Crews who set up temporary power for stages, film sets and building sites run single-core rubber leads from a generator to distribution boxes, five leads to a three-phase feeder. They need an in-line, single-pole cable connector for the end of the neutral lead that feeds the load. It is coloured blue and must refuse the other lines' connectors.

Crews couple it in the dark, in rain and in gloves: push, twist, click. One hand must release it. It is never parted under load. Leads are made up and repaired on site with hand tools. It sells at a middle price, and a failure on a show costs more than the connector.

It must fit the load-side connectors already in use. Sizes are from the centre of our front face, with angles from the right, seen from behind.

| Target or limit | Value |
|---|---|
| Volume | 20,000 a year |
| Rating | 400 A continuous, 1,000 V |
| Cable | 120 mm² flexible copper, strands about 16 mm across, jacket 19 to 28 mm |
| Pull on the cable | 1,000 N, brief or lasting |
| Hand twist | 5 N·m |
| Protection (IEC 60529) | IP67 mated and cabled; IP2X unmated |
| Length, diameter | 200 mm, 65 mm at most |
| Mass without cable | 600 g at most |
| Life | 400 matings |
| Release | 10 N thumb force at most; returns by itself |

| Load-side connector | Interface |
|---|---|
| Face | Ø43.5 |
| Nose with O-ring | enters a Ø34 bore, smooth for 14 mm |
| Plain socket, no springs | for a Ø19.5 pin, starting 15 mm deep |
| Neutral slots | for 5.5 mm keys reaching in to radius 15, 14 to 26 mm deep, at 150° and 340° |
| Inner cross slots | for Ø4 studs, 24 mm across the tips, 42 mm deep, at 107° |
| Locking | 45° turn; a 3 mm sprung pin then enters our face by 4 mm, 19.4 mm above the axis |

# The design

**What the brief fixes**

The load-side connector settles most of the front end: a Ø34 bore, a Ø19.5 pin, two keys, a cross pin and a hole for the lock pin. I am free to choose how current gets from strands to socket, how the lock is released, how the cable is held, and what the shell is.

Two loads matter. One is 400 A without a break. The other is 1,000 N on the cable, which can reach the shell through the jacket or the contact through the conductor, so both paths must bear it.

**Getting 400 A into a plain socket**

The socket has no springs, so mine must. I could slit the pin into four sprung fingers, but each would carry 100 A through a spot or two, and warm brass loses its spring. A bought louvre band shares the current among 22 louvres, 18 A each. It is silver-plated copper-beryllium, sold for 500 A. It sits in a groove Ø18 and 18 mm long, and its louvres stand about 0.4 mm proud of the pin. Rails at both ends leave no free tips to hook over 400 matings.

The contact is one piece of free-cutting brass, turned from 25.4 mm bar and silver plated. From the band's middle to the cable bore is about 51 mm. Taking the groove's 254 mm² throughout, 6.6 × 10⁻⁵ Ω·mm × 51 / 254 is 13 µΩ, or 2 W at 400 A. I estimate the band at 20 µΩ, another 3 W. The cable itself makes about 26 W a metre, so with the strands well clamped the contact should not be the hot spot.

**Clamping the strands with a hex key**

A crimp is compact, but 120 mm² needs a press that a crew may not have. Two M10 × 12 set screws need only a key. At 10.5 N·m each presses with about 10.5 / (0.2 × 0.010) = 5.3 kN, enough to cut strands, so a soft copper sleeve of 0.5 mm wall goes between.

I expect the screws to sink 7 to 9 mm as the strands pack down, which uses up thread. A centred Ø18 bore in the 25.4 barrel leaves a 3.7 mm wall. Moved 1.8 mm off centre, it leaves 5.5 mm under the screws and 1.9 mm opposite. At 7 mm of sink the screws then hold by about 4.5 mm of thread, where a centred bore would allow 3.7 mm. At 9 mm their own length leaves about 2.5 mm either way. The least brass section is here, at a screw hole: about 195 mm², or 2 A/mm².

**One tube for the shell**

Two half shells would be easy to mould and assemble, but their seam would cross the O-ring's bore. I make the housing as one 125 mm tube in flame-retardant glass-filled PA6, injection moulded, with main walls of about 4 to 5 mm. A floor 47.5 mm behind the face carries a ribbed sleeve for the contact.

The keys are the awkward part, as the other half turns behind them. I mould them as ribs down to the floor and turn a Ø33.6 recess behind them, which spares a collapsing core. The gland thread is cut on the lathe too. A 1.6 mm slot along each key keeps it from being a lump that sinks.

The contact goes in from behind until its barrel meets a lip in the floor. The Ø4 cross pin passes that lip through two notches, so the contact enters only with its cross holes in line with the housing's. A cotter pin then locks it. Steel would be strong, but it would bring 1,000 V to the outside of the shell. Acetal is cheaper than PEEK, but I estimate that it creeps from about 400 N if the pull lasts, and it feeds a fire. I use PEEK, Ø6.4 in a hole reamed to 6.3, so that it also plugs its own holes. It is turned, because a moulding's flash line would be a leak path.

**Releasing the lock in a 32.5 mm radius**

The lock pin must be pushed 4 mm back to our face. A rocker that swings 30° needs a 10 mm arm to move 5 mm. That puts its pivot 29.4 mm from the axis, and 3 mm of pad above it uses up the whole radius. A slider moves the right way already, and its studs reach only 26.7 mm.

It is a pad of PA6 V0, 15 mm wide, on two 1.5 mm coiled spring pins. Acetal would slide more easily, but it keeps burning once lit, unlike the flame-retardant housing. A 2.7 mm square finger waits 4.6 mm behind the face, which leaves room for the lock pin. After a 5 mm stroke it stands 0.4 mm past the face. The pocket's front wall stops the stroke, and two bearers stop the return.

Snap legs would let a screwdriver prise the slider off its pins. I estimate that they would strain by 4.5 to 5.8%, and dry nylon yields at about 4%, so the pins run in closed holes. Soaked nylon grows by up to 3%. That shifts each hole by 0.17 mm, where a width of 2.2 mm leaves 0.25 mm beside a pin sprung open to 1.7 mm. The pad grows by 0.45 mm in a pocket 0.5 mm wider, and the finger still waits 4.1 mm behind the face.

The spring has 12 coils of 0.35 mm wire, 3.5 mm outside. Its rate is 70,000 × 0.35⁴ / (8 × 3.15³ × 12) = 0.35 N/mm. Squeezed by 4 mm at rest and 9 mm at the end, it gives 1.4 to 3.2 N.

**Holding and sealing the cable**

A seal with a separate saddle clamp behind it would need about one more cable diameter of length: 174 + 28 = 202 mm, over the limit. A cable gland seals and grips in one. An M32 thread leaves only about 1 mm of wall round a 28 mm cable, so the entry is M40 × 1.5 to EN 60423. Body and nut are about 40 cm³, so brass would add some 0.3 kg and break the mass limit. I buy nylon, with a reducing insert for cable under 23 mm.

The set screws first stand up to 19.2 mm from the axis. I therefore bore the thread's Ø38.6 core on past them.

**Grip, guard and label**

The grip is a compression-moulded EPDM sleeve, Ø57, with eight flutes for wet gloves. Stretched by 2%, it would hold only about 2 N·m by its own friction, so four ribs on the housing key it. A white PA6 cap covers the contact's tip. A yellow PVC film round the housing takes the markings.

At 20,000 a year, moulds pay for the housing, slider, cap and grip. Contact and cotter pin are bar work, the sleeve is sawn from tube, the spring is coiled from stainless wire, and the label is die cut. Guide pins, cross pin, screws, band and gland are bought.

**Order of assembly**

The spring clips into the slider, the slider drops into its pocket, and the guide pins are pressed in from the front. The grip goes on from behind, then the label. The contact gets its cross pin, band, cap, sleeve and screws. The user threads the gland parts onto the cable, clamps the strands, pushes the contact home, drives the cotter pin and screws up the gland.

**Check against the brief**

- Volume: met; every process suits 20,000 a year.
- 400 A: sections are ample; temperature rise to be tested.
- 1,000 V: missed along the cotter pin. From brass to the outside is 21.5 − 12.7 = 8.8 mm, where IEC 60664-1 asks for at least 12.5 mm in damp dirt, and PEEK tracks far more easily than acetal. A tight rubber sleeve over the pin's ends must lengthen the path; then to be tested, also wet.
- Cable: met. The sleeve is Ø16.5 inside and the gland takes 19 to 28 mm. A smaller conductor needs a thicker sleeve.
- Pull: missed in part. The cotter pin bears 1,000 / (2 × 32.2) = 15.5 MPa in shear, under a third of PEEK's strength at room temperature; its creep when warm is to be tested. The housing's sleeve has only 2.9 mm of nylon behind that pin, still to be worked out. If the keys alone took 1,000 N, their rear faces (2 × 3.9 × 1.7 mm) would see 75 MPa, which is high for moist nylon. The cross pin should share it. That, the screws' lasting hold on the strands and the gland's on the jacket are to be tested. The keys need enough play for the steel cross pin to bear first, to be worked out on a load-side connector.
- Twist: met. 5 N·m puts 53 N on each rib, about 1.2 MPa on rubber that breaks at 7 or more. Twisted back while locked, the lock hole takes 5 / 0.0194 = 258 N, about 21 MPa on 3 × 4 mm of its wall, where moist glass-filled nylon bears some 100.
- IP67: to be tested. The floor is not sealed round the contact, so it can hold only when mated.
- IP2X: expected with a cable fitted. The gap round the cap is about 7.4 mm along its side and 10.6 mm at its rounded tip, against a 12 mm test finger. Its tapered tip goes in some way, but the brass starts 15 mm deep; to be tried with the standard finger. Without a cable, a finger can reach the dead contact from behind.
- Size: met, 174 mm with the nut loose, and Ø57.
- Mass: about 510 g by estimate, to be weighed. The contact alone is 31 cm³ × 8.5 = 260 g.
- 400 matings: to be tested.
- Release: the spring takes 3.2 N of the 10 N. On the studs the thumb pushes 6.1 mm above the guide pins, and the slider bears on 12 mm of them. At a friction factor of 0.4 for nylon, that takes 2 × 0.4 × 10 × 6.1 / 12 = 4.1 N. At most 2.7 N is left for the lock pin, less if the thumb presses down; if that is too little, the lugs must stand farther apart. To be tested on a load-side connector, dry and soaked, with one gloved hand, as is the return, for which the spring keeps 1.4 N.
- Interfaces and neutral coding: met on sizes, and the housing is blue; the fit is to be tried.
- Price: not costed.

Other trade-offs are mine. The wall between lock hole and O-ring bore is only 0.8 mm; a crack there would leak, so this choice stays open until mouldings twisted against the lock pin pass the IP67 test. A broken slider means a new housing, as its guide pins can't be drawn with hand tools; the contact stays on its cable. The cotter pin is used once, so repairs need a new one. Whether crews can carry both spares is still to be asked of the buyer.

**What comes next**

The model that follows doesn't have the keys' extra play or the sleeve over the cotter pin yet, and all three steps hold up its release.

1. Work out the keys' play on a load-side connector and redraw them, then hang 1,000 N on a warm, mated connector and watch for creep.
2. Mould trial sliders and work them dry and soaked.
3. Draw the sleeve over the cotter pin.

design.py (build123d, millimetres) builds the pieces and their assembly, and ends with product, the parts list, where each made piece names the folder of its shop programs. Its other words: bodies: what moves as one, the first standing still; joins: how the copies of a body hold; joints: a tree, each at 0 in the pose drawn; flexible: thin and springy; stops: copies that meet at the end of a range; springs: their two ends; order: each copy with the way it comes from, and how far; show: about six seconds of the product at work; stands: false if it is held, hung or bolted down; comes_out: pulls right out; in_place: wound, tied or threaded where it sits; yearly: how many are made in a year; spec: the ratings, loads, sizes and flows of such a product.

FILE: design.py
"""Single-pole 400 A in-line source connector with a release slider and a cable gland."""
from math import cos, hypot, radians, sin, sqrt, tan

from build123d import *


# Each piece lies along Z, which runs back from the front face; Y is up, toward the slider.
DRAFT = 1  # degrees, on short faces
CORE_DRAFT = 0.6  # degrees, on long cores
PLAY = 0.25  # beside moulded faces that slide
TIGHT = 0.1  # interference of press fits in plastic
STRETCH = 0.02  # by which rubber is stretched onto its seat

# Housing
HOUSING_L = 125
NOSE_D, NOSE_BORE = 43.5, 34  # mates with the nose and O-ring of a single-pole 400 A drain connector
COLLAR_D, COLLAR_FRONT, COLLAR_BACK = 48.5, 28, 32.5
STEP_D, STEP_Z, STEP_L = 48.5, 72.5, 2.5  # the shoulder that stops the grip
TAIL_D = 46  # under the grip
RIBS, RIB_W, RIB_H, RIB_END = 4, 3.6, 1.25, 110  # key the grip
GUIDE_W, GUIDE_FOOT, GUIDE_LEAN = 22, 18, 10  # width at the height of its foot; lean of its flanks
POCKET_W, POCKET_FLOOR, POCKET_FRONT, POCKET_BACK = 15.5, 18.5, 4, 31.2
TRACK_Y = 22.1  # the pad's tail rides over this flat
POST_W, POST_Z, POST_L, POST_RAMP = 2, 12.5, 2, 0.7  # spring seat; its ramp takes the spring over from the slider
BEARER_X, BEARER_W, BEARER_Z, BEARER_L = 6, 5, 21, 4  # hold the guide pins' ends and stop the slider
LOCK_W, LOCK_Y = 3.2, 19.4  # square hole for the drain's lock pin
WEB_Z, WEB_T = 47.5, 3  # closed floor of the nose bore
STOP_BORE = 22  # a lip in that floor stops the contact's barrel where the cotter holes meet
SEAT_D, SEAT_END, SEAT_T = 25.6, 70, 2.5  # sleeve round the contact
TIE_PITCH = 11  # ribs from that sleeve to the wall, beside the cotter pin
NECK_BORE, CHAMBER_D = 35.5, 37.5  # as moulded, behind the web and under the grip
KEY_ANGLES, KEY_W, KEY_TOP, KEY_FRONT, KEY_BACK = (150, 340), 5.5, 15, 14, 26  # neutral keying, from +X
KEY_SLOT = 1.6  # cores each key out along its middle, against sink
RECESS_D, RECESS_END = 33.6, WEB_Z - 1  # behind the keys, where the drain turns
COTTER_Z, COTTER_LEAN = 64, 17
COTTER_SEAT = 6.3  # reamed tight on the pin, to seal
ENTRY_D, ENTRY_PITCH, ENTRY_CORE = 40, 1.5, 38.6  # M40 x 1.5 cable entry to EN 60423
ENTRY_DEPTH, CORE_DEPTH = 19, 45  # the thread's core is bored on past the set screws

# Grip
GRIP_D, GRIP_Z, GRIP_END_D, GRIP_TAPER = 57, 73, 51, 6
FLUTES, FLUTE_W, FLUTE_DEPTH, FLUTE_Z = 8, 9.5, 1.4, 79.5
GRIP_LEAD = 0.8  # guides it onto the tail

# Slider, at rest
STROKE = 5
PAD_W, PAD_FRONT, PAD_BACK, PAD_R = 15, 5, 32.5, 25
RIDGES, RIDGE_PITCH, RIDGE_H, RIDGE_FALL = 6, 3, 0.35, 0.1  # they fall toward the crest, as a hollow for the thumb
CREST_R, CREST_BACK = 26, 13  # the raised, studded end
STUD_D, STUD_H, STUD_PITCH, STUD_ROWS, STUDS_ACROSS = 1.7, 0.65, 2.4, (6.9, 9.1, 11.3), 5
LUG_L, SKIRT_T = 2.5, 1.2
RELEASE_PAST, RELEASE_CHAMFER = 0.4, 0.5  # the finger drives the drain's lock pin this far clear of the face
ROD_D, ROD_L, ROD_X, ROD_Y = 1.5, 24, 5.7, 20.6  # coiled spring pins that guide the slider
ROD_WALL = 0.3
ROD_HOLE, ROD_HOLE_W = 2, 2.2  # height and width in the slider; clears the pin's free 1.7, also when soaked nylon has grown
SPRING_D, SPRING_WIRE, SPRING_COILS, SPRING_FREE, SPRING_L, SPRING_Y = 3.5, 0.35, 12, 17.5, 13.5, 20.4
SPRING_Z = POST_Z + POST_L
SPRING_CAGED = SPRING_L + 0.3  # between its shoulders in the slider, before that is fitted

# Contact and what it carries
CONTACT_Z, CONTACT_L, BARREL_Z, BARREL_D = 9, 103.2, 50, 25.4
PIN_D, PIN_Z = 19.5, 15  # mates with the drain's socket
SPIGOT_D, BARBS, BARB_H, BARB_PITCH, BARB_RAMP, BARB_GAP = 10, 3, 0.3, 1.6, 0.6, 0.5
GROOVE_D, GROOVE_Z, GROOVE_L = 18, 19.5, 18  # for the louvre band; its walls are square, not dovetailed
MARK_Z, MARK_W, MARK_DEPTH = 71, 1.5, 1  # ring groove
BAYONET_D, BAYONET_L, BAYONET_Z, BAYONET_HOLE = 4, 24, 42, 3.98
CABLE_BORE, CABLE_DEPTH, CABLE_POINT, CABLE_LEAD = 18, 33, 140, 0.8
CABLE_OFF = 1.8  # the bore lies off centre, which leaves the screws a wall of 5.5
CONTACT_END = CONTACT_Z + CONTACT_L
SCREW_D, SCREW_PITCH, SCREW_L = 10, 1.5, 12  # on 120 mm2 strands they sink 7 to 9 mm and keep 4.5 to 2.5 mm of thread
SCREW_ZS = CONTACT_END - 25, CONTACT_END - 10
SLEEVE_D, SLEEVE_WALL, SLEEVE_L = 11 / 16 * IN, 0.5, 32  # tube for 120 mm2 strands
COTTER_D, COTTER_L = COTTER_SEAT + TIGHT, 43
COTTER_HOLE, COTTER_SINK = 6.5, 8  # in the contact, countersunk at both ends
COTTER_LEAD, COTTER_POINT = 1.5, 0.7  # lead-in
CAP_D, CAP_Z, CAP_ROUND = 19.2, 0.5, 3
CAP_FLOOR, CAP_SKIRT, CAP_HUB = 3, 1.6, 1.4  # walls
CAP_BEAD = 0.2  # in the hub; catches behind the last barb

# Louvre band: bought strip with twisted louvres, each of which bridges pin and socket across its width
BAND_T, BAND_W, RAIL_W, BAND_SEAM = 0.2, 17.5, 1.25, 0.6
BAND_GRIP = 0.1  # curled so much under the groove's radius
LOUVRES, LOUVRE_W, LOUVRE_TWIST = 22, 2.2, 26  # the drain's socket twists each one down by 0.35
LOUVRE_NECK_W, LOUVRE_NECK_L = 0.8, 3  # torsion springs at both ends

# Bought cable gland with an M40 x 1.5 entry thread to EN 60423, measured from the housing's rear face
GLAND_BORE, GLAND_ENTRY = 33, 14
RING_T, RING_SQUEEZED = 1.2, 1  # flat sealing ring, between the hexagon and the housing's end face
HEX_AF, HEX_ROUND = 48, 3
HEX_CORNERS = (HEX_AF - 2 * HEX_ROUND) / cos(radians(30)) + 2 * HEX_ROUND
FLANGE_END, FLANGE_TURN = 10, -18
NECK_D, NECK_PITCH, NECK_END = 43, 1.5, 23  # M43 x 1.5, under a nut wall of 2.5
RELIEF_D, RELIEF_L, LEAD_IN = 41, 2, 1
FINGERS, FINGER_D, FINGER_T, FINGER_END = 12, 40, 1.1, 39
FINGER_SLOT, SLOT_TAPER = 2, 2  # the slots widen, so that the tips can close by 5 a side
BUSH_BORE, BUSH_Z, BUSH_END = 28, 15, FINGER_END - 0.5  # for cable of 23 to 28
BUSH_FUNNEL, BUSH_FLARE = 9, 0.5
REDUCER_BORE = 23  # stays in the bushing for cable of 19 to 23
LIP_T, LIP_H, LIP_BITE = 1.4, 3.5, 0.5  # a lip in the body squeezes the bushing's nose by a fifth, to seal
BUSH_D = FINGER_D - 2 * FINGER_T
NUT_Z, NUT_L, NUT_HEX_L, NUT_TURN = 18, 31, 19, 4
NUT_TRAVEL, NUT_CLOSES = NUT_Z - FLANGE_END, 7  # down to the flange; the last part closes the fingers
DOME_D, DOME_ROUND, DOME_BLEND = 47.5, 8, 2
NUT_THREAD, MOUTH_D, CONE_ANGLE = 16, 28.5, 40
NOTCHES, NOTCH_PITCH, NOTCH_DEPTH, NOTCH_FIRST = 8, 1.1, 0.3, 2.6  # on each half of a flat

# Label
LABEL_Z, LABEL_W, LABEL_T, LABEL_WRAP, GLUE = 34.5, 15.5, 0.1, 350, 0.02


def drafted(length, angle=CORE_DRAFT):
    return length * tan(radians(angle))


def off_axis(edge):
    return hypot(edge.center().X, edge.center().Y)


def profile(*corners):
    """Half section through the axis, from corners (radius, z); a third number rounds that corner."""
    with BuildSketch(Plane.XZ) as face:
        Polygon(*[corner[:2] for corner in corners], align=None)
        for r, z, *rounding in corners:
            if rounding:
                fillet(face.vertices().sort_by_distance((r, z, 0))[0], rounding[0])
    return face.sketch


def plan(y, width, z0, z1, x=0):
    """A rectangle at height y that faces up."""
    with BuildSketch(Plane((x, y, (z0 + z1) / 2), x_dir=(1, 0, 0), z_dir=(0, 1, 0))) as face:
        Rectangle(width, z1 - z0)
    return face.sketch


def grip_ribs():
    """Section of the ribs that key the grip to the housing."""
    with BuildSketch(Plane.XY.offset(STEP_Z + STEP_L)) as ribs, PolarLocations(TAIL_D / 2, RIBS):
        Trapezoid(RIB_W, 2 * RIB_H, 75, rotation=-90)
    return ribs.sketch


def make_housing(machined=True):
    nose, collar, step, tail = NOSE_D / 2, COLLAR_D / 2, STEP_D / 2, TAIL_D / 2
    bore, seat, neck, chamber = NOSE_BORE / 2, SEAT_D / 2, NECK_BORE / 2, CHAMBER_D / 2
    web_back, step_back = WEB_Z + WEB_T, STEP_Z + STEP_L
    with BuildPart() as housing:
        revolve(profile(
            (bore, 0), (nose, 0), (nose, COLLAR_FRONT), (collar, COLLAR_FRONT), (collar, COLLAR_BACK, 1.5),
            (nose, COLLAR_BACK), (nose, STEP_Z, 1.5), (step, STEP_Z, 0.5), (step, step_back), (tail, step_back),
            (tail, HOUSING_L), (chamber + drafted(HOUSING_L - step_back - 2), HOUSING_L), (chamber, step_back + 2),
            (neck + drafted(STEP_Z - web_back), STEP_Z), (neck, web_back, 0.8), (seat + SEAT_T, web_back, 0.8),
            (seat + SEAT_T - drafted(SEAT_END - web_back), SEAT_END), (seat + 0.8, SEAT_END),
            (seat + drafted(SEAT_END - BARREL_Z), SEAT_END - 1), (seat, BARREL_Z), (STOP_BORE / 2, BARREL_Z), (STOP_BORE / 2, WEB_Z),
            (bore - drafted(WEB_Z), WEB_Z, 1)), Axis.Z)
        with BuildSketch():  # slider guide, blended into the collar
            with Locations((0, GUIDE_FOOT)):
                Trapezoid(GUIDE_W, 8, 90 - GUIDE_LEAN, align=(Align.CENTER, Align.MIN))
            Circle(collar, mode=Mode.INTERSECT)
        extrude(amount=COLLAR_FRONT)
        fillet(housing.edges().filter_by(GeomType.LINE).filter_by_position(Axis.Z, COLLAR_FRONT - 0.1, COLLAR_FRONT + 0.1), 2)
        front = housing.edges().filter_by_position(Axis.Z, 0.1, COLLAR_FRONT + 0.1)
        fillet([e for e in front if off_axis(e) > collar - 0.01], 1.2)
        fillet([e for e in housing.edges().group_by(Axis.Z)[0] if off_axis(e) > nose - 0.01], 0.7)
        extrude(grip_ribs(), RIB_END - step_back)
        with BuildSketch(Plane.XY.offset(web_back).rotated((0, 0, COTTER_LEAN))):  # ties of the contact's seat
            with GridLocations(TIE_PITCH, 2 * (neck - 2), 2, 2):
                Rectangle(SEAT_T, 5)
            Circle(seat + 1, mode=Mode.SUBTRACT)
        extrude(amount=SEAT_END - 1 - web_back, taper=CORE_DRAFT)
        with BuildSketch(Plane.XY.offset(KEY_BACK)) as keys:  # bayonet keys
            for angle in KEY_ANGLES:
                with PolarLocations(KEY_TOP, 1, angle):
                    Rectangle(bore + 0.4 - KEY_TOP, KEY_W, align=(Align.MIN, Align.CENTER))
                    Rectangle(KEY_W, KEY_SLOT, mode=Mode.SUBTRACT)
        extrude(amount=KEY_FRONT - KEY_BACK, taper=DRAFT)
        extrude(keys.sketch, WEB_Z - KEY_BACK, taper=-CORE_DRAFT)  # moulded as ribs down to the floor
        with BuildSketch(Plane.XY.offset(WEB_Z).rotated((0, 0, COTTER_LEAN))):  # the bayonet pin passes the lip only with the cotter holes in line
            Rectangle(BAYONET_D + 2 * PLAY, BAYONET_L + 4 * PLAY)
        extrude(amount=BARREL_Z - WEB_Z, mode=Mode.SUBTRACT)
        # slider pocket with its track, spring post and bearers; lock hole with its channel
        low = TRACK_Y - POCKET_FLOOR
        extrude(plan(POCKET_FLOOR, POCKET_W, POCKET_FRONT, POCKET_BACK), 8, taper=-DRAFT, mode=Mode.SUBTRACT)
        extrude(plan(TRACK_Y, POCKET_W + 2 * drafted(low, DRAFT), POCKET_BACK - 1, COLLAR_BACK + 1), 4, taper=-DRAFT, mode=Mode.SUBTRACT)
        extrude(plan(POCKET_FLOOR, POST_W, POST_Z, SPRING_Z), low, taper=DRAFT)
        chamfer(housing.edges().sort_by_distance((0, TRACK_Y, SPRING_Z))[0], POST_RAMP)
        for x in (-BEARER_X, BEARER_X):
            extrude(plan(POCKET_FLOOR, BEARER_W, BEARER_Z, BEARER_Z + BEARER_L, x), low, taper=CORE_DRAFT)
        extrude(plan(LOCK_Y - LOCK_W / 2, LOCK_W, POCKET_FRONT, POST_Z - PLAY), 1, mode=Mode.SUBTRACT)
        with BuildSketch(Plane.XY.offset(POCKET_FRONT)), Locations((0, LOCK_Y)):
            Rectangle(LOCK_W, LOCK_W)
        extrude(amount=-POCKET_FRONT, taper=-CORE_DRAFT, mode=Mode.SUBTRACT)
        with BuildSketch(), Locations((-ROD_X, ROD_Y), (ROD_X, ROD_Y)):
            Circle(ROD_D / 2)
        extrude(amount=BEARER_Z + BEARER_L, mode=Mode.SUBTRACT)
        if machined:  # the moulds have no slanted, collapsing or unscrewing cores, so cotter hole, recess and thread are cut
            with Locations(Pos(0, 0, COTTER_Z) * Rot(0, 0, COTTER_LEAN) * Rot(90, 0, 0)):
                Cylinder(COTTER_SEAT / 2, COLLAR_D, mode=Mode.SUBTRACT)
            revolve(profile((0, KEY_BACK), (RECESS_D / 2, KEY_BACK), (RECESS_D / 2, RECESS_END), (0, RECESS_END)), Axis.Z, mode=Mode.SUBTRACT)
            floor, end = HOUSING_L - CORE_DEPTH, HOUSING_L - ENTRY_DEPTH
            revolve(profile((0, floor), (ENTRY_CORE / 2, floor), (ENTRY_CORE / 2, end), (ENTRY_D / 2, end), (ENTRY_D / 2, HOUSING_L), (0, HOUSING_L)),
                    Axis.Z, mode=Mode.SUBTRACT)
    return housing.part


def make_grip():
    outer, step_back = GRIP_D / 2, STEP_Z + STEP_L
    bore, step = TAIL_D / 2 * (1 - STRETCH), STEP_D / 2 * (1 - STRETCH)
    with BuildPart() as grip:
        revolve(profile(
            (step, GRIP_Z), (outer, GRIP_Z, 0.8), (outer, HOUSING_L - GRIP_TAPER, 6), (GRIP_END_D / 2, HOUSING_L, 0.8),
            (bore, HOUSING_L), (bore, step_back + 2 * GRIP_LEAD), (bore + GRIP_LEAD, step_back), (step, step_back)), Axis.Z)
        with BuildPart(mode=Mode.SUBTRACT):  # flutes
            with BuildSketch(Plane.YZ.offset(outer - 3)), Locations((0, FLUTE_Z)):
                RectangleRounded(FLUTE_W, HOUSING_L - GRIP_Z, 1, align=(Align.CENTER, Align.MIN))
            cutter = extrude(amount=4)
            for k in range(1, FLUTES):
                add(cutter, rotation=(0, 0, 360 * k / FLUTES))
            Cylinder(outer - FLUTE_DEPTH, 4 * HOUSING_L, mode=Mode.SUBTRACT)
        extrude(grip_ribs(), RIB_END + 1 - step_back, mode=Mode.SUBTRACT)
    return grip.part


def make_slider():
    under, foot, block = TRACK_Y + PLAY, POCKET_FLOOR + PLAY, POCKET_FRONT + STROKE
    finger, room, seat = LOCK_W - 2 * PLAY, SPRING_D + 2 * PLAY, SPRING_Z + SPRING_L
    tops = [(PAD_R - k * RIDGE_FALL, PAD_BACK - (k + 1) * RIDGE_PITCH) for k in reversed(range(RIDGES))]
    ridges = [corner for r, z in tops for corner in ((r - RIDGE_H, z), (r, z + 0.6), (r, z + RIDGE_PITCH - 0.6))]
    with BuildPart() as slider:
        revolve(profile(
            (COLLAR_D / 2 + 2 * PLAY, PAD_FRONT), (CREST_R, PAD_FRONT, 0.6),
            (CREST_R, CREST_BACK, 0.6), *ridges, (PAD_R - RIDGE_H, PAD_BACK), (foot, PAD_BACK), (foot, block), (COLLAR_D / 2 + PLAY, block)), Axis.Z)
        with BuildSketch(Plane((0, under, (PAD_FRONT + PAD_BACK) / 2), x_dir=(1, 0, 0), z_dir=(0, 1, 0))):
            RectangleRounded(PAD_W, PAD_BACK - PAD_FRONT, 1)
        extrude(amount=5, taper=DRAFT, mode=Mode.INTERSECT)
        with BuildSketch(Plane((0, under, 0), x_dir=(1, 0, 0), z_dir=(0, -1, 0))):  # lugs on the guide pins, and a cage round the spring
            with Locations((0, block + LUG_L / 2), (0, BEARER_Z - LUG_L / 2)):
                Rectangle(PAD_W, LUG_L)
            with Locations((0, block)):
                Rectangle(room + 2 * SKIRT_T, seat + LUG_L - block, align=(Align.CENTER, Align.MIN))
            with Locations((0, seat)):
                Rectangle(room, SPRING_CAGED, align=(Align.CENTER, Align.MAX), mode=Mode.SUBTRACT)
                Rectangle(POST_W + 2 * PLAY, seat - block - LUG_L, align=(Align.CENTER, Align.MAX), mode=Mode.SUBTRACT)
        extrude(amount=under - foot, taper=CORE_DRAFT)
        with BuildSketch(Plane.XY.offset(block + 1)), Locations((0, LOCK_Y)):  # release finger
            Rectangle(finger, finger)
        extrude(amount=-POCKET_FRONT - RELEASE_PAST - 1, taper=CORE_DRAFT)
        chamfer(slider.edges().group_by(Axis.Z)[0], RELEASE_CHAMFER)
        with BuildSketch(), Locations((-ROD_X, ROD_Y), (ROD_X, ROD_Y)):  # closed holes round the guide pins
            SlotOverall(ROD_HOLE_W, ROD_HOLE)
        extrude(amount=PAD_BACK, dir=(0, 0, 1), mode=Mode.SUBTRACT)
        sunk = CREST_R + STUD_H - STUD_D / 2
        across = [STUD_PITCH * (k - (STUDS_ACROSS - 1) / 2) for k in range(STUDS_ACROSS)]
        with Locations(*[(x, sqrt(sunk**2 - x**2), z) for x in across for z in STUD_ROWS]):
            Sphere(STUD_D / 2)
    return slider.part


def make_spring():
    with BuildPart() as spring:
        with BuildSketch():
            Circle(SPRING_D / 2)
            Circle(SPRING_D / 2 - SPRING_WIRE, mode=Mode.SUBTRACT)
        extrude(amount=SPRING_L)
    return spring.part


def make_contact():
    pin, barrel, groove, bore = PIN_D / 2, BARREL_D / 2, GROOVE_D / 2, CABLE_BORE / 2
    floor, crest = CONTACT_END - CABLE_DEPTH, SPIGOT_D / 2
    barbs = [corner for z in (CONTACT_Z + k * BARB_PITCH for k in range(1, BARBS + 1))  # saw teeth that keep the cap on
             for corner in ((crest, z - BARB_GAP), (crest - BARB_H, z - BARB_GAP), (crest - BARB_H, z), (crest, z + BARB_RAMP))]
    with BuildPart() as contact:
        revolve(profile(
            (0, CONTACT_Z), (crest - BARB_H, CONTACT_Z), (crest, CONTACT_Z + BARB_RAMP), *barbs, (crest, PIN_Z),
            (pin - 0.3, PIN_Z), (pin, PIN_Z + 0.8),
            (pin, GROOVE_Z), (groove, GROOVE_Z), (groove, GROOVE_Z + GROOVE_L), (pin, GROOVE_Z + GROOVE_L),
            (pin, BARREL_Z), (barrel - 0.5, BARREL_Z), (barrel, BARREL_Z + 0.5),
            (barrel, MARK_Z), (barrel - MARK_DEPTH, MARK_Z), (barrel - MARK_DEPTH, MARK_Z + MARK_W), (barrel, MARK_Z + MARK_W),
            (barrel, CONTACT_END - 0.5), (barrel - 0.5, CONTACT_END), (0, CONTACT_END)), Axis.Z)
        cable_bore = revolve(profile(
            (0, CONTACT_END), (bore + CABLE_LEAD, CONTACT_END), (bore, CONTACT_END - CABLE_LEAD), (bore, floor),
            (0, floor - bore / tan(radians(CABLE_POINT / 2)))), Axis.Z, mode=Mode.PRIVATE)
        with Locations((0, -CABLE_OFF)):
            add(cable_bore, mode=Mode.SUBTRACT)
        with BuildSketch(Plane.XZ), Locations((0, BAYONET_Z)):
            Circle(BAYONET_HOLE / 2)
        extrude(amount=BARREL_D, both=True, mode=Mode.SUBTRACT)
        with Locations(*[Pos(0, side * barrel, COTTER_Z) * Rot(-side * 90, 0, 0) for side in (-1, 1)]):
            CounterSinkHole(COTTER_HOLE / 2, COTTER_SINK / 2, BARREL_D, 90)
        with BuildSketch(Plane.XZ), Locations(*[(0, z) for z in SCREW_ZS]):
            Circle(SCREW_D / 2)
        extrude(amount=-BARREL_D, mode=Mode.SUBTRACT)
    return contact.part

def make_cap():
    outer, hub, floor = CAP_D / 2, (SPIGOT_D - TIGHT) / 2, CAP_Z + CAP_FLOOR
    lean, catch = drafted(PIN_Z - floor), CONTACT_Z + BARBS * BARB_PITCH
    bead = (hub, catch + 0.5), (hub - CAP_BEAD, catch + 0.1), (hub - CAP_BEAD, catch - 0.25), (hub, catch - 0.4)
    with BuildPart() as cap:
        revolve(profile(
            (0, CAP_Z), (outer - drafted(PIN_Z - CAP_Z), CAP_Z, CAP_ROUND), (outer, PIN_Z), (outer - CAP_SKIRT, PIN_Z),
            (outer - CAP_SKIRT - lean, floor, 0.5), (hub + CAP_HUB + lean, floor, 0.5), (hub + CAP_HUB, PIN_Z), (hub + 0.3, PIN_Z),
            (hub, PIN_Z - 0.3), *bead, (hub, CONTACT_Z), (hub - lean, floor, 0.8), (0, floor)), Axis.Z)
    return cap.part


def make_band():
    inner, twist, blade = GROOVE_D / 2 - BAND_GRIP, radians(LOUVRE_TWIST), BAND_W / 2 - RAIL_W - LOUVRE_NECK_L
    middle = GROOVE_D / 2 + (LOUVRE_W * sin(twist) + BAND_T * cos(twist)) / 2
    with BuildPart() as louvre:  # a tilted blade with two crowned edges, on a twisted neck at each end
        with BuildSketch(Plane((middle, 0, BAND_W / 2), x_dir=(-sin(twist), cos(twist), 0), z_dir=(cos(twist), sin(twist), 0))):
            with BuildLine():
                edge = ThreePointArc((LOUVRE_NECK_W / 2, -blade), (LOUVRE_W / 2, 0), (LOUVRE_NECK_W / 2, blade))
                other = mirror(edge, Plane.YZ)
                Line(edge @ 0, other @ 0)
                Line(edge @ 1, other @ 1)
            make_face()
        extrude(amount=BAND_T / 2, both=True)
        for end in (-1, 1):
            for z, r, turn in ((blade, middle, LOUVRE_TWIST), (blade + LOUVRE_NECK_L, inner + BAND_T / 2, 0)):
                with BuildSketch(Plane.XY.offset(BAND_W / 2 + end * z)), Locations((r, 0)):
                    Rectangle(BAND_T, LOUVRE_NECK_W, rotation=turn)
            loft()
    with BuildPart() as band:
        with BuildSketch(Plane.XY, Plane.XY.offset(BAND_W - RAIL_W)):  # two rails, open at the seam
            Circle(inner + BAND_T)
            Circle(inner, mode=Mode.SUBTRACT)
            with Locations((inner, 0)):
                Rectangle(2, BAND_SEAM, mode=Mode.SUBTRACT)
        extrude(amount=RAIL_W)
        with PolarLocations(0, LOUVRES, 180 / LOUVRES):
            add(louvre.part)
    return band.part


def make_sleeve():
    with BuildPart() as sleeve:
        with BuildSketch():
            Circle(SLEEVE_D / 2)
            Circle(SLEEVE_D / 2 - SLEEVE_WALL, mode=Mode.SUBTRACT)
        extrude(amount=SLEEVE_L)
    return sleeve.part


def make_cotter():
    r, end = COTTER_D / 2, COTTER_L / 2
    with BuildPart() as cotter:
        revolve(profile((0, -end), (r - COTTER_POINT, -end), (r, COTTER_LEAD - end), (r, end - 0.3), (r - 0.3, end), (0, end)), Axis.Z)
    return cotter.part


def hexagon(z):
    """The gland's spanner flats, with round corners."""
    with BuildSketch(Plane.XY.offset(z)) as flats:
        RegularPolygon(HEX_AF / 2, 6, major_radius=False, rotation=30)
        fillet(flats.vertices(), HEX_ROUND)
    return flats.sketch


def make_gland_body():
    bore, pocket, finger, entry, neck, relief = GLAND_BORE / 2, BUSH_D / 2, FINGER_D / 2, ENTRY_D / 2, NECK_D / 2, RELIEF_D / 2
    top = BUSH_Z + LIP_H
    lip = (bore, BUSH_Z), (bore, top - 0.5), (bore - 0.5, top), (bore - LIP_T, top), (bore - LIP_T, BUSH_Z - 1), (bore, BUSH_Z - 2.5)
    with BuildPart() as body:
        extrude(hexagon(RING_SQUEEZED), FLANGE_END - RING_SQUEEZED)
        chamfer(body.edges().filter_by(Plane.XY), 0.4)
        Cylinder(bore + 1, 4 * FLANGE_END, mode=Mode.SUBTRACT)
        revolve(profile(
            (bore, -GLAND_ENTRY), (entry - LEAD_IN, -GLAND_ENTRY), (entry, LEAD_IN - GLAND_ENTRY), (entry, FLANGE_END), (relief, FLANGE_END),
            (relief, FLANGE_END + RELIEF_L), (neck, FLANGE_END + RELIEF_L), (neck, NECK_END - LEAD_IN), (neck - LEAD_IN, NECK_END),
            (finger, NECK_END), (finger, FINGER_END, 0.5), (pocket, FINGER_END), (pocket, BUSH_Z, 0.6), *lip), Axis.Z)
        with BuildSketch(Plane.XY.offset(NECK_END)):  # slots between the fingers
            with PolarLocations(finger, FINGERS, 180 / FINGERS):
                Rectangle(4, FINGER_SLOT)
        extrude(amount=FINGER_END - NECK_END, taper=-SLOT_TAPER, mode=Mode.SUBTRACT)
    return body.part


def make_sealing_ring():
    with BuildPart() as ring:
        with BuildSketch():
            Circle(TAIL_D / 2)
            Circle(ENTRY_D / 2, mode=Mode.SUBTRACT)
        extrude(amount=RING_T)
    return ring.part


def make_bushing():
    outer, bore, nose = BUSH_D / 2 + TIGHT, BUSH_BORE / 2, GLAND_BORE / 2 - LIP_BITE
    with BuildPart() as bushing:
        revolve(profile(
            (nose, BUSH_Z + 0.8), (nose + 0.8, BUSH_Z), (outer - 0.8, BUSH_Z), (outer, BUSH_Z + 0.8), (outer, BUSH_END, 0.5),
            (bore + BUSH_FLARE, BUSH_END), (bore, BUSH_END - BUSH_FLARE), (bore, BUSH_Z + BUSH_FUNNEL), (nose, BUSH_Z + LIP_H + 0.5)), Axis.Z)
    return bushing.part


def make_reducer():
    outer, bore, start = BUSH_BORE / 2 * (1 + STRETCH), REDUCER_BORE / 2, BUSH_Z + BUSH_FUNNEL
    with BuildPart() as reducer:
        revolve(profile(
            (bore, start), (outer - 0.8, start), (outer, start + 0.8), (outer, BUSH_END - BUSH_FLARE), (outer + BUSH_FLARE, BUSH_END),
            (bore + BUSH_FLARE, BUSH_END), (bore, BUSH_END - BUSH_FLARE)), Axis.Z)
    return reducer.part


def make_gland_nut():
    dome, neck, core, mouth = DOME_D / 2, NECK_D / 2, RELIEF_D / 2 + PLAY, MOUTH_D / 2

    def cone(r):
        return r, FINGER_END - FLANGE_END - NUT_CLOSES + (FINGER_D / 2 - r) / tan(radians(CONE_ANGLE))

    with BuildPart() as nut:
        with BuildSketch():  # serrated flats
            add(hexagon(0))
            with PolarLocations(HEX_AF / 2, 6), Locations(*[(0, side * (NOTCH_FIRST + k * NOTCH_PITCH)) for side in (-1, 1) for k in range(NOTCHES)]):
                RegularPolygon(NOTCH_DEPTH, 4, mode=Mode.SUBTRACT)
        extrude(amount=NUT_L)
        revolve(profile(
            (neck, 0), (HEX_CORNERS / 2 + 0.2, 0), (HEX_CORNERS / 2 + 0.2, NUT_HEX_L), (dome, NUT_HEX_L + DOME_BLEND), (dome, NUT_L, DOME_ROUND), (mouth, NUT_L, 0.5),
            cone(mouth), cone(core), (core, NUT_THREAD), (neck, NUT_THREAD)), Axis.Z, mode=Mode.INTERSECT)
    return nut.part


def make_label():
    r = NOSE_D / 2 + GLUE
    with BuildPart() as label:
        revolve(profile((r, 0), (r + LABEL_T, 0), (r + LABEL_T, LABEL_W), (r, LABEL_W)), Axis.Z, LABEL_WRAP)
    return label.part


def make_guide_pin():
    with BuildPart() as pin:
        with BuildSketch():
            Circle(ROD_D / 2)
            Circle(ROD_D / 2 - ROD_WALL, mode=Mode.SUBTRACT)
        extrude(amount=ROD_L)
    return pin.part


def make_bayonet_pin():
    with BuildPart() as pin:
        Cylinder(BAYONET_D / 2, BAYONET_L, align=(Align.CENTER, Align.CENTER, Align.MIN))
        chamfer(pin.edges().filter_by(GeomType.CIRCLE), 0.4)
    return pin.part


def make_set_screw():
    with BuildPart() as screw:
        Cylinder(SCREW_D / 2, SCREW_L, align=(Align.CENTER, Align.CENTER, Align.MAX))
        chamfer(screw.edges().filter_by(GeomType.CIRCLE), 0.6)
        with BuildSketch():
            RegularPolygon(5 / 2, 6, major_radius=False)
        extrude(amount=-4, mode=Mode.SUBTRACT)
    return screw.part


# The connector lies along +y, on its grip.
AXIS_HEIGHT = GRIP_D / 2
LYING = Plane((0, 0, AXIS_HEIGHT), x_dir=(-1, 0, 0), z_dir=(0, 1, 0)).location
CORE = LYING * Rot(0, 0, COTTER_LEAN)
GLAND = LYING * Pos(0, 0, HOUSING_L) * Rot(0, 0, FLANGE_TURN)
SLEEVE_DROP = CABLE_OFF + (CABLE_BORE - SLEEVE_D) / 2

if __name__ == "__main__":
    rod, set_screw, upright = make_guide_pin(), make_set_screw(), Rot(-90, 0, 0)
    assembly = Compound(children=[
        LYING * make_housing(),  # Housing-1
        LYING * make_grip(),  # Grip-1
        LYING * Pos(0, 0, LABEL_Z) * Rot(0, 0, 90 - LABEL_WRAP / 2) * make_label(),  # Label-1
        LYING * make_slider(),  # Slider-1
        LYING * Pos(0, SPRING_Y, SPRING_Z) * make_spring(),  # Return spring-1
        *[LYING * Pos(x, ROD_Y, 0) * rod for x in (-ROD_X, ROD_X)],  # Guide pin
        CORE * make_contact(),  # Contact-1
        CORE * make_cap(),  # Tip cap-1
        CORE * Pos(0, 0, GROOVE_Z + (GROOVE_L - BAND_W) / 2) * make_band(),  # Louvre band-1
        CORE * Pos(0, -BAYONET_L / 2, BAYONET_Z) * upright * make_bayonet_pin(),  # Bayonet pin-1
        CORE * Pos(0, 0, COTTER_Z) * upright * make_cotter(),  # Cotter pin-1
        CORE * Pos(0, -SLEEVE_DROP, CONTACT_END - CABLE_DEPTH) * make_sleeve(),  # Reduction sleeve-1
        *[CORE * Pos(0, SLEEVE_D / 2 - SLEEVE_DROP + SCREW_L, z) * upright * set_screw for z in SCREW_ZS],  # Set screw
        GLAND * make_gland_body(),  # Gland body-1
        GLAND * Pos(0, 0, RING_SQUEEZED - RING_T) * make_sealing_ring(),  # Sealing ring-1
        GLAND * make_bushing(),  # Bushing-1
        GLAND * make_reducer(),  # Reducing bushing-1
        LYING * Pos(0, 0, HOUSING_L + NUT_Z) * Rot(0, 0, NUT_TURN) * make_gland_nut(),  # Gland nut-1
    ])


def at(place, *point):
    return list((place * Pos(*point)).position)


def thread(male, d, pitch, z0, z1):
    return {"male": male, "d": d, "pitch": pitch, "from": [0, 0, z0], "to": [0, 0, z1]}


FRONT, REAR, TOP, BELOW = [0, -1, 0], [0, 1, 0], [0, 0, 1], [0, 0, -1]
ACROSS = [sin(radians(COTTER_LEAN)), 0, cos(radians(COTTER_LEAN))]
NUT_SWEEP, NUT_OFF = 360 * NUT_TRAVEL / NECK_PITCH, 360 * (NECK_END - NUT_Z + 1) / NECK_PITCH
GLAND_UNIT = "dome cable gland M40 x 1.5, cable 19 to 28 mm, with reducing insert and sealing ring, black nylon, IP68"

product = {
    "name": "Single-pole 400 A source connector",
    "yearly": 20000,
    "pieces": {
        "Housing": {"folder": "housing", "material": "PA6-GF30 V0", "finish": "#2f3cb4 plastic",
                    "threads": [thread(False, ENTRY_D, ENTRY_PITCH, HOUSING_L, HOUSING_L - ENTRY_DEPTH)]},
        "Grip": {"folder": "grip", "material": "rubber EPDM", "finish": "black rubber"},
        "Label": {"folder": "label", "material": "PVC", "finish": "#f5ec1e plastic", "flexible": True},
        "Slider": {"folder": "slider", "material": "PA6 V0", "finish": "black plastic"},
        "Return spring": {"folder": "return_spring", "material": "stainless steel 304", "finish": "stainless steel"},
        "Guide pin": {"bought": "coiled spring pin ISO 8750 1.5 x 24, stainless", "material": "stainless spring steel 301", "finish": "stainless steel", "flexible": True},
        "Contact": {"folder": "contact", "material": "brass C360", "finish": "silver",
                    "threads": [{"male": False, "d": SCREW_D, "pitch": SCREW_PITCH, "from": [0, BARREL_D / 2, z], "to": [0, CABLE_BORE / 2 - CABLE_OFF - 1.5, z]} for z in SCREW_ZS]},
        "Tip cap": {"folder": "tip_cap", "material": "PA6 V0", "finish": "white plastic"},
        "Louvre band": {"bought": "multi-louvre contact band 17.5 x 0.2, 22 twisted louvres, silver-plated copper-beryllium, 500 A, 16 kA for 1 s",
                        "material": "copper-beryllium", "finish": "silver", "flexible": True},
        "Bayonet pin": {"bought": "ISO2338 4x24", "material": "stainless steel 304", "finish": "stainless steel"},
        "Cotter pin": {"folder": "cotter_pin", "material": "PEEK", "finish": "#b8a888 plastic"},
        "Reduction sleeve": {"folder": "reduction_sleeve", "material": "copper", "finish": "silver"},
        "Set screw": {"bought": f"ISO4026 M{SCREW_D}x{SCREW_L}", "finish": "zinc steel"},
        "Gland body": {"bought": GLAND_UNIT, "material": "PA6", "finish": "black plastic",
                       "threads": [thread(True, ENTRY_D, ENTRY_PITCH, -GLAND_ENTRY, RING_SQUEEZED), thread(True, NECK_D, NECK_PITCH, FLANGE_END + RELIEF_L, NECK_END)]},
        "Sealing ring": {"bought": GLAND_UNIT, "material": "rubber NBR", "finish": "black rubber"},
        "Bushing": {"bought": GLAND_UNIT, "material": "rubber EPDM", "finish": "black rubber"},
        "Reducing bushing": {"bought": GLAND_UNIT, "material": "rubber EPDM", "finish": "black rubber"},
        "Gland nut": {"bought": GLAND_UNIT, "material": "PA6", "finish": "black plastic", "threads": [thread(False, NECK_D, NECK_PITCH, 0, NUT_THREAD)]},
    },
    "bodies": {"housing": ["Housing-1"], "slider": ["Slider-1"], "nut": ["Gland nut-1"]},
    "joins": [
        ["Grip-1", "Housing-1", "press"], ["Label-1", "Housing-1", "glue"],
        ["Guide pin-1", "Housing-1", "press"], ["Guide pin-2", "Housing-1", "press"],
        ["Tip cap-1", "Contact-1", "press"],  # its bead also snaps behind a barb
        ["Louvre band-1", "Contact-1", "snap"], ["Bayonet pin-1", "Contact-1", "press"],
        ["Cotter pin-1", "Housing-1", "press"], ["Bushing-1", "Gland body-1", "press"], ["Reducing bushing-1", "Bushing-1", "press"],
    ],
    "joints": [
        {"name": "release", "type": "slide", "on": "housing", "moves": "slider", "at": at(LYING, 0, ROD_Y, POST_Z), "axis": FRONT, "range": [0, STROKE]},
        # the nut runs down to the flange; its cone closes the fingers, which squeeze the bushings onto the cable
        {"name": "tighten", "type": "screw", "on": "housing", "moves": "nut", "at": at(GLAND, 0, 0, NUT_Z), "axis": FRONT,
         "pitch": NECK_PITCH, "range": [-NUT_OFF, NUT_SWEEP], "comes_out": True},
    ],
    "stops": [{"joint": "release", "at": end, "between": ["Slider-1", "Housing-1"]} for end in (0, STROKE)],
    "springs": [{"copy": "Return spring-1", "from": ["housing", at(LYING, 0, SPRING_Y, SPRING_Z)],
                 "to": ["slider", at(LYING, 0, SPRING_Y, SPRING_Z + SPRING_L)]}],
    "order": [
        {"put": ["Housing-1"]},
        {"group": "slider", "steps": [{"put": ["Slider-1"]}, {"put": ["Return spring-1"], "from": BELOW, "travel": 10}]},
        {"put": ["@slider"], "from": TOP, "travel": 10},
        {"put": ["Guide pin-1", "Guide pin-2"], "from": FRONT, "travel": 35},
        {"put": ["Grip-1"], "from": REAR, "travel": 55},
        {"put": ["Label-1"], "in_place": "wound"},
        {"group": "contact", "steps": [
            {"put": ["Contact-1"]},
            {"put": ["Bayonet pin-1"], "from": ACROSS, "travel": 25},
            {"put": ["Louvre band-1"], "in_place": "opened"},  # sprung open at its seam
            {"put": ["Tip cap-1"], "from": FRONT, "travel": 10},
            {"put": ["Reduction sleeve-1"], "from": REAR, "travel": 35},
            {"put": ["Set screw-1", "Set screw-2"], "from": ACROSS, "travel": 10},
        ]},
        {"put": ["@contact"], "from": REAR, "travel": 130},
        {"put": ["Cotter pin-1"], "from": ACROSS, "travel": 45},  # the user drives it, once the cable is clamped
        {"put": ["Gland body-1", "Sealing ring-1", "Bushing-1", "Reducing bushing-1", "Gland nut-1"], "from": REAR, "travel": 20},
    ],
    "stands": False,
    "spec": {
        "size": [GRIP_D, HOUSING_L + NUT_Z + NUT_L, GRIP_D], "volts": 1000,
        "ip": 67,  # only on its cable and mated with a drain; as drawn, both ends are open
        "mates": [["Housing-1", "M40x1.5"]],
        "loads": [{"on": "Contact-1", "newtons": 1000, "way": FRONT}, {"joint": "tighten", "newton_metres": 11}],
    },
    "show": [
        {"move": {"tighten": NUT_SWEEP}, "seconds": 3.5},
        {"move": {"release": STROKE}, "seconds": 0.8}, {"move": {"release": 0}, "seconds": 0.5},
        {"move": {"release": STROKE}, "seconds": 0.8}, {"move": {"release": 0}, "seconds": 0.5},
    ],
}
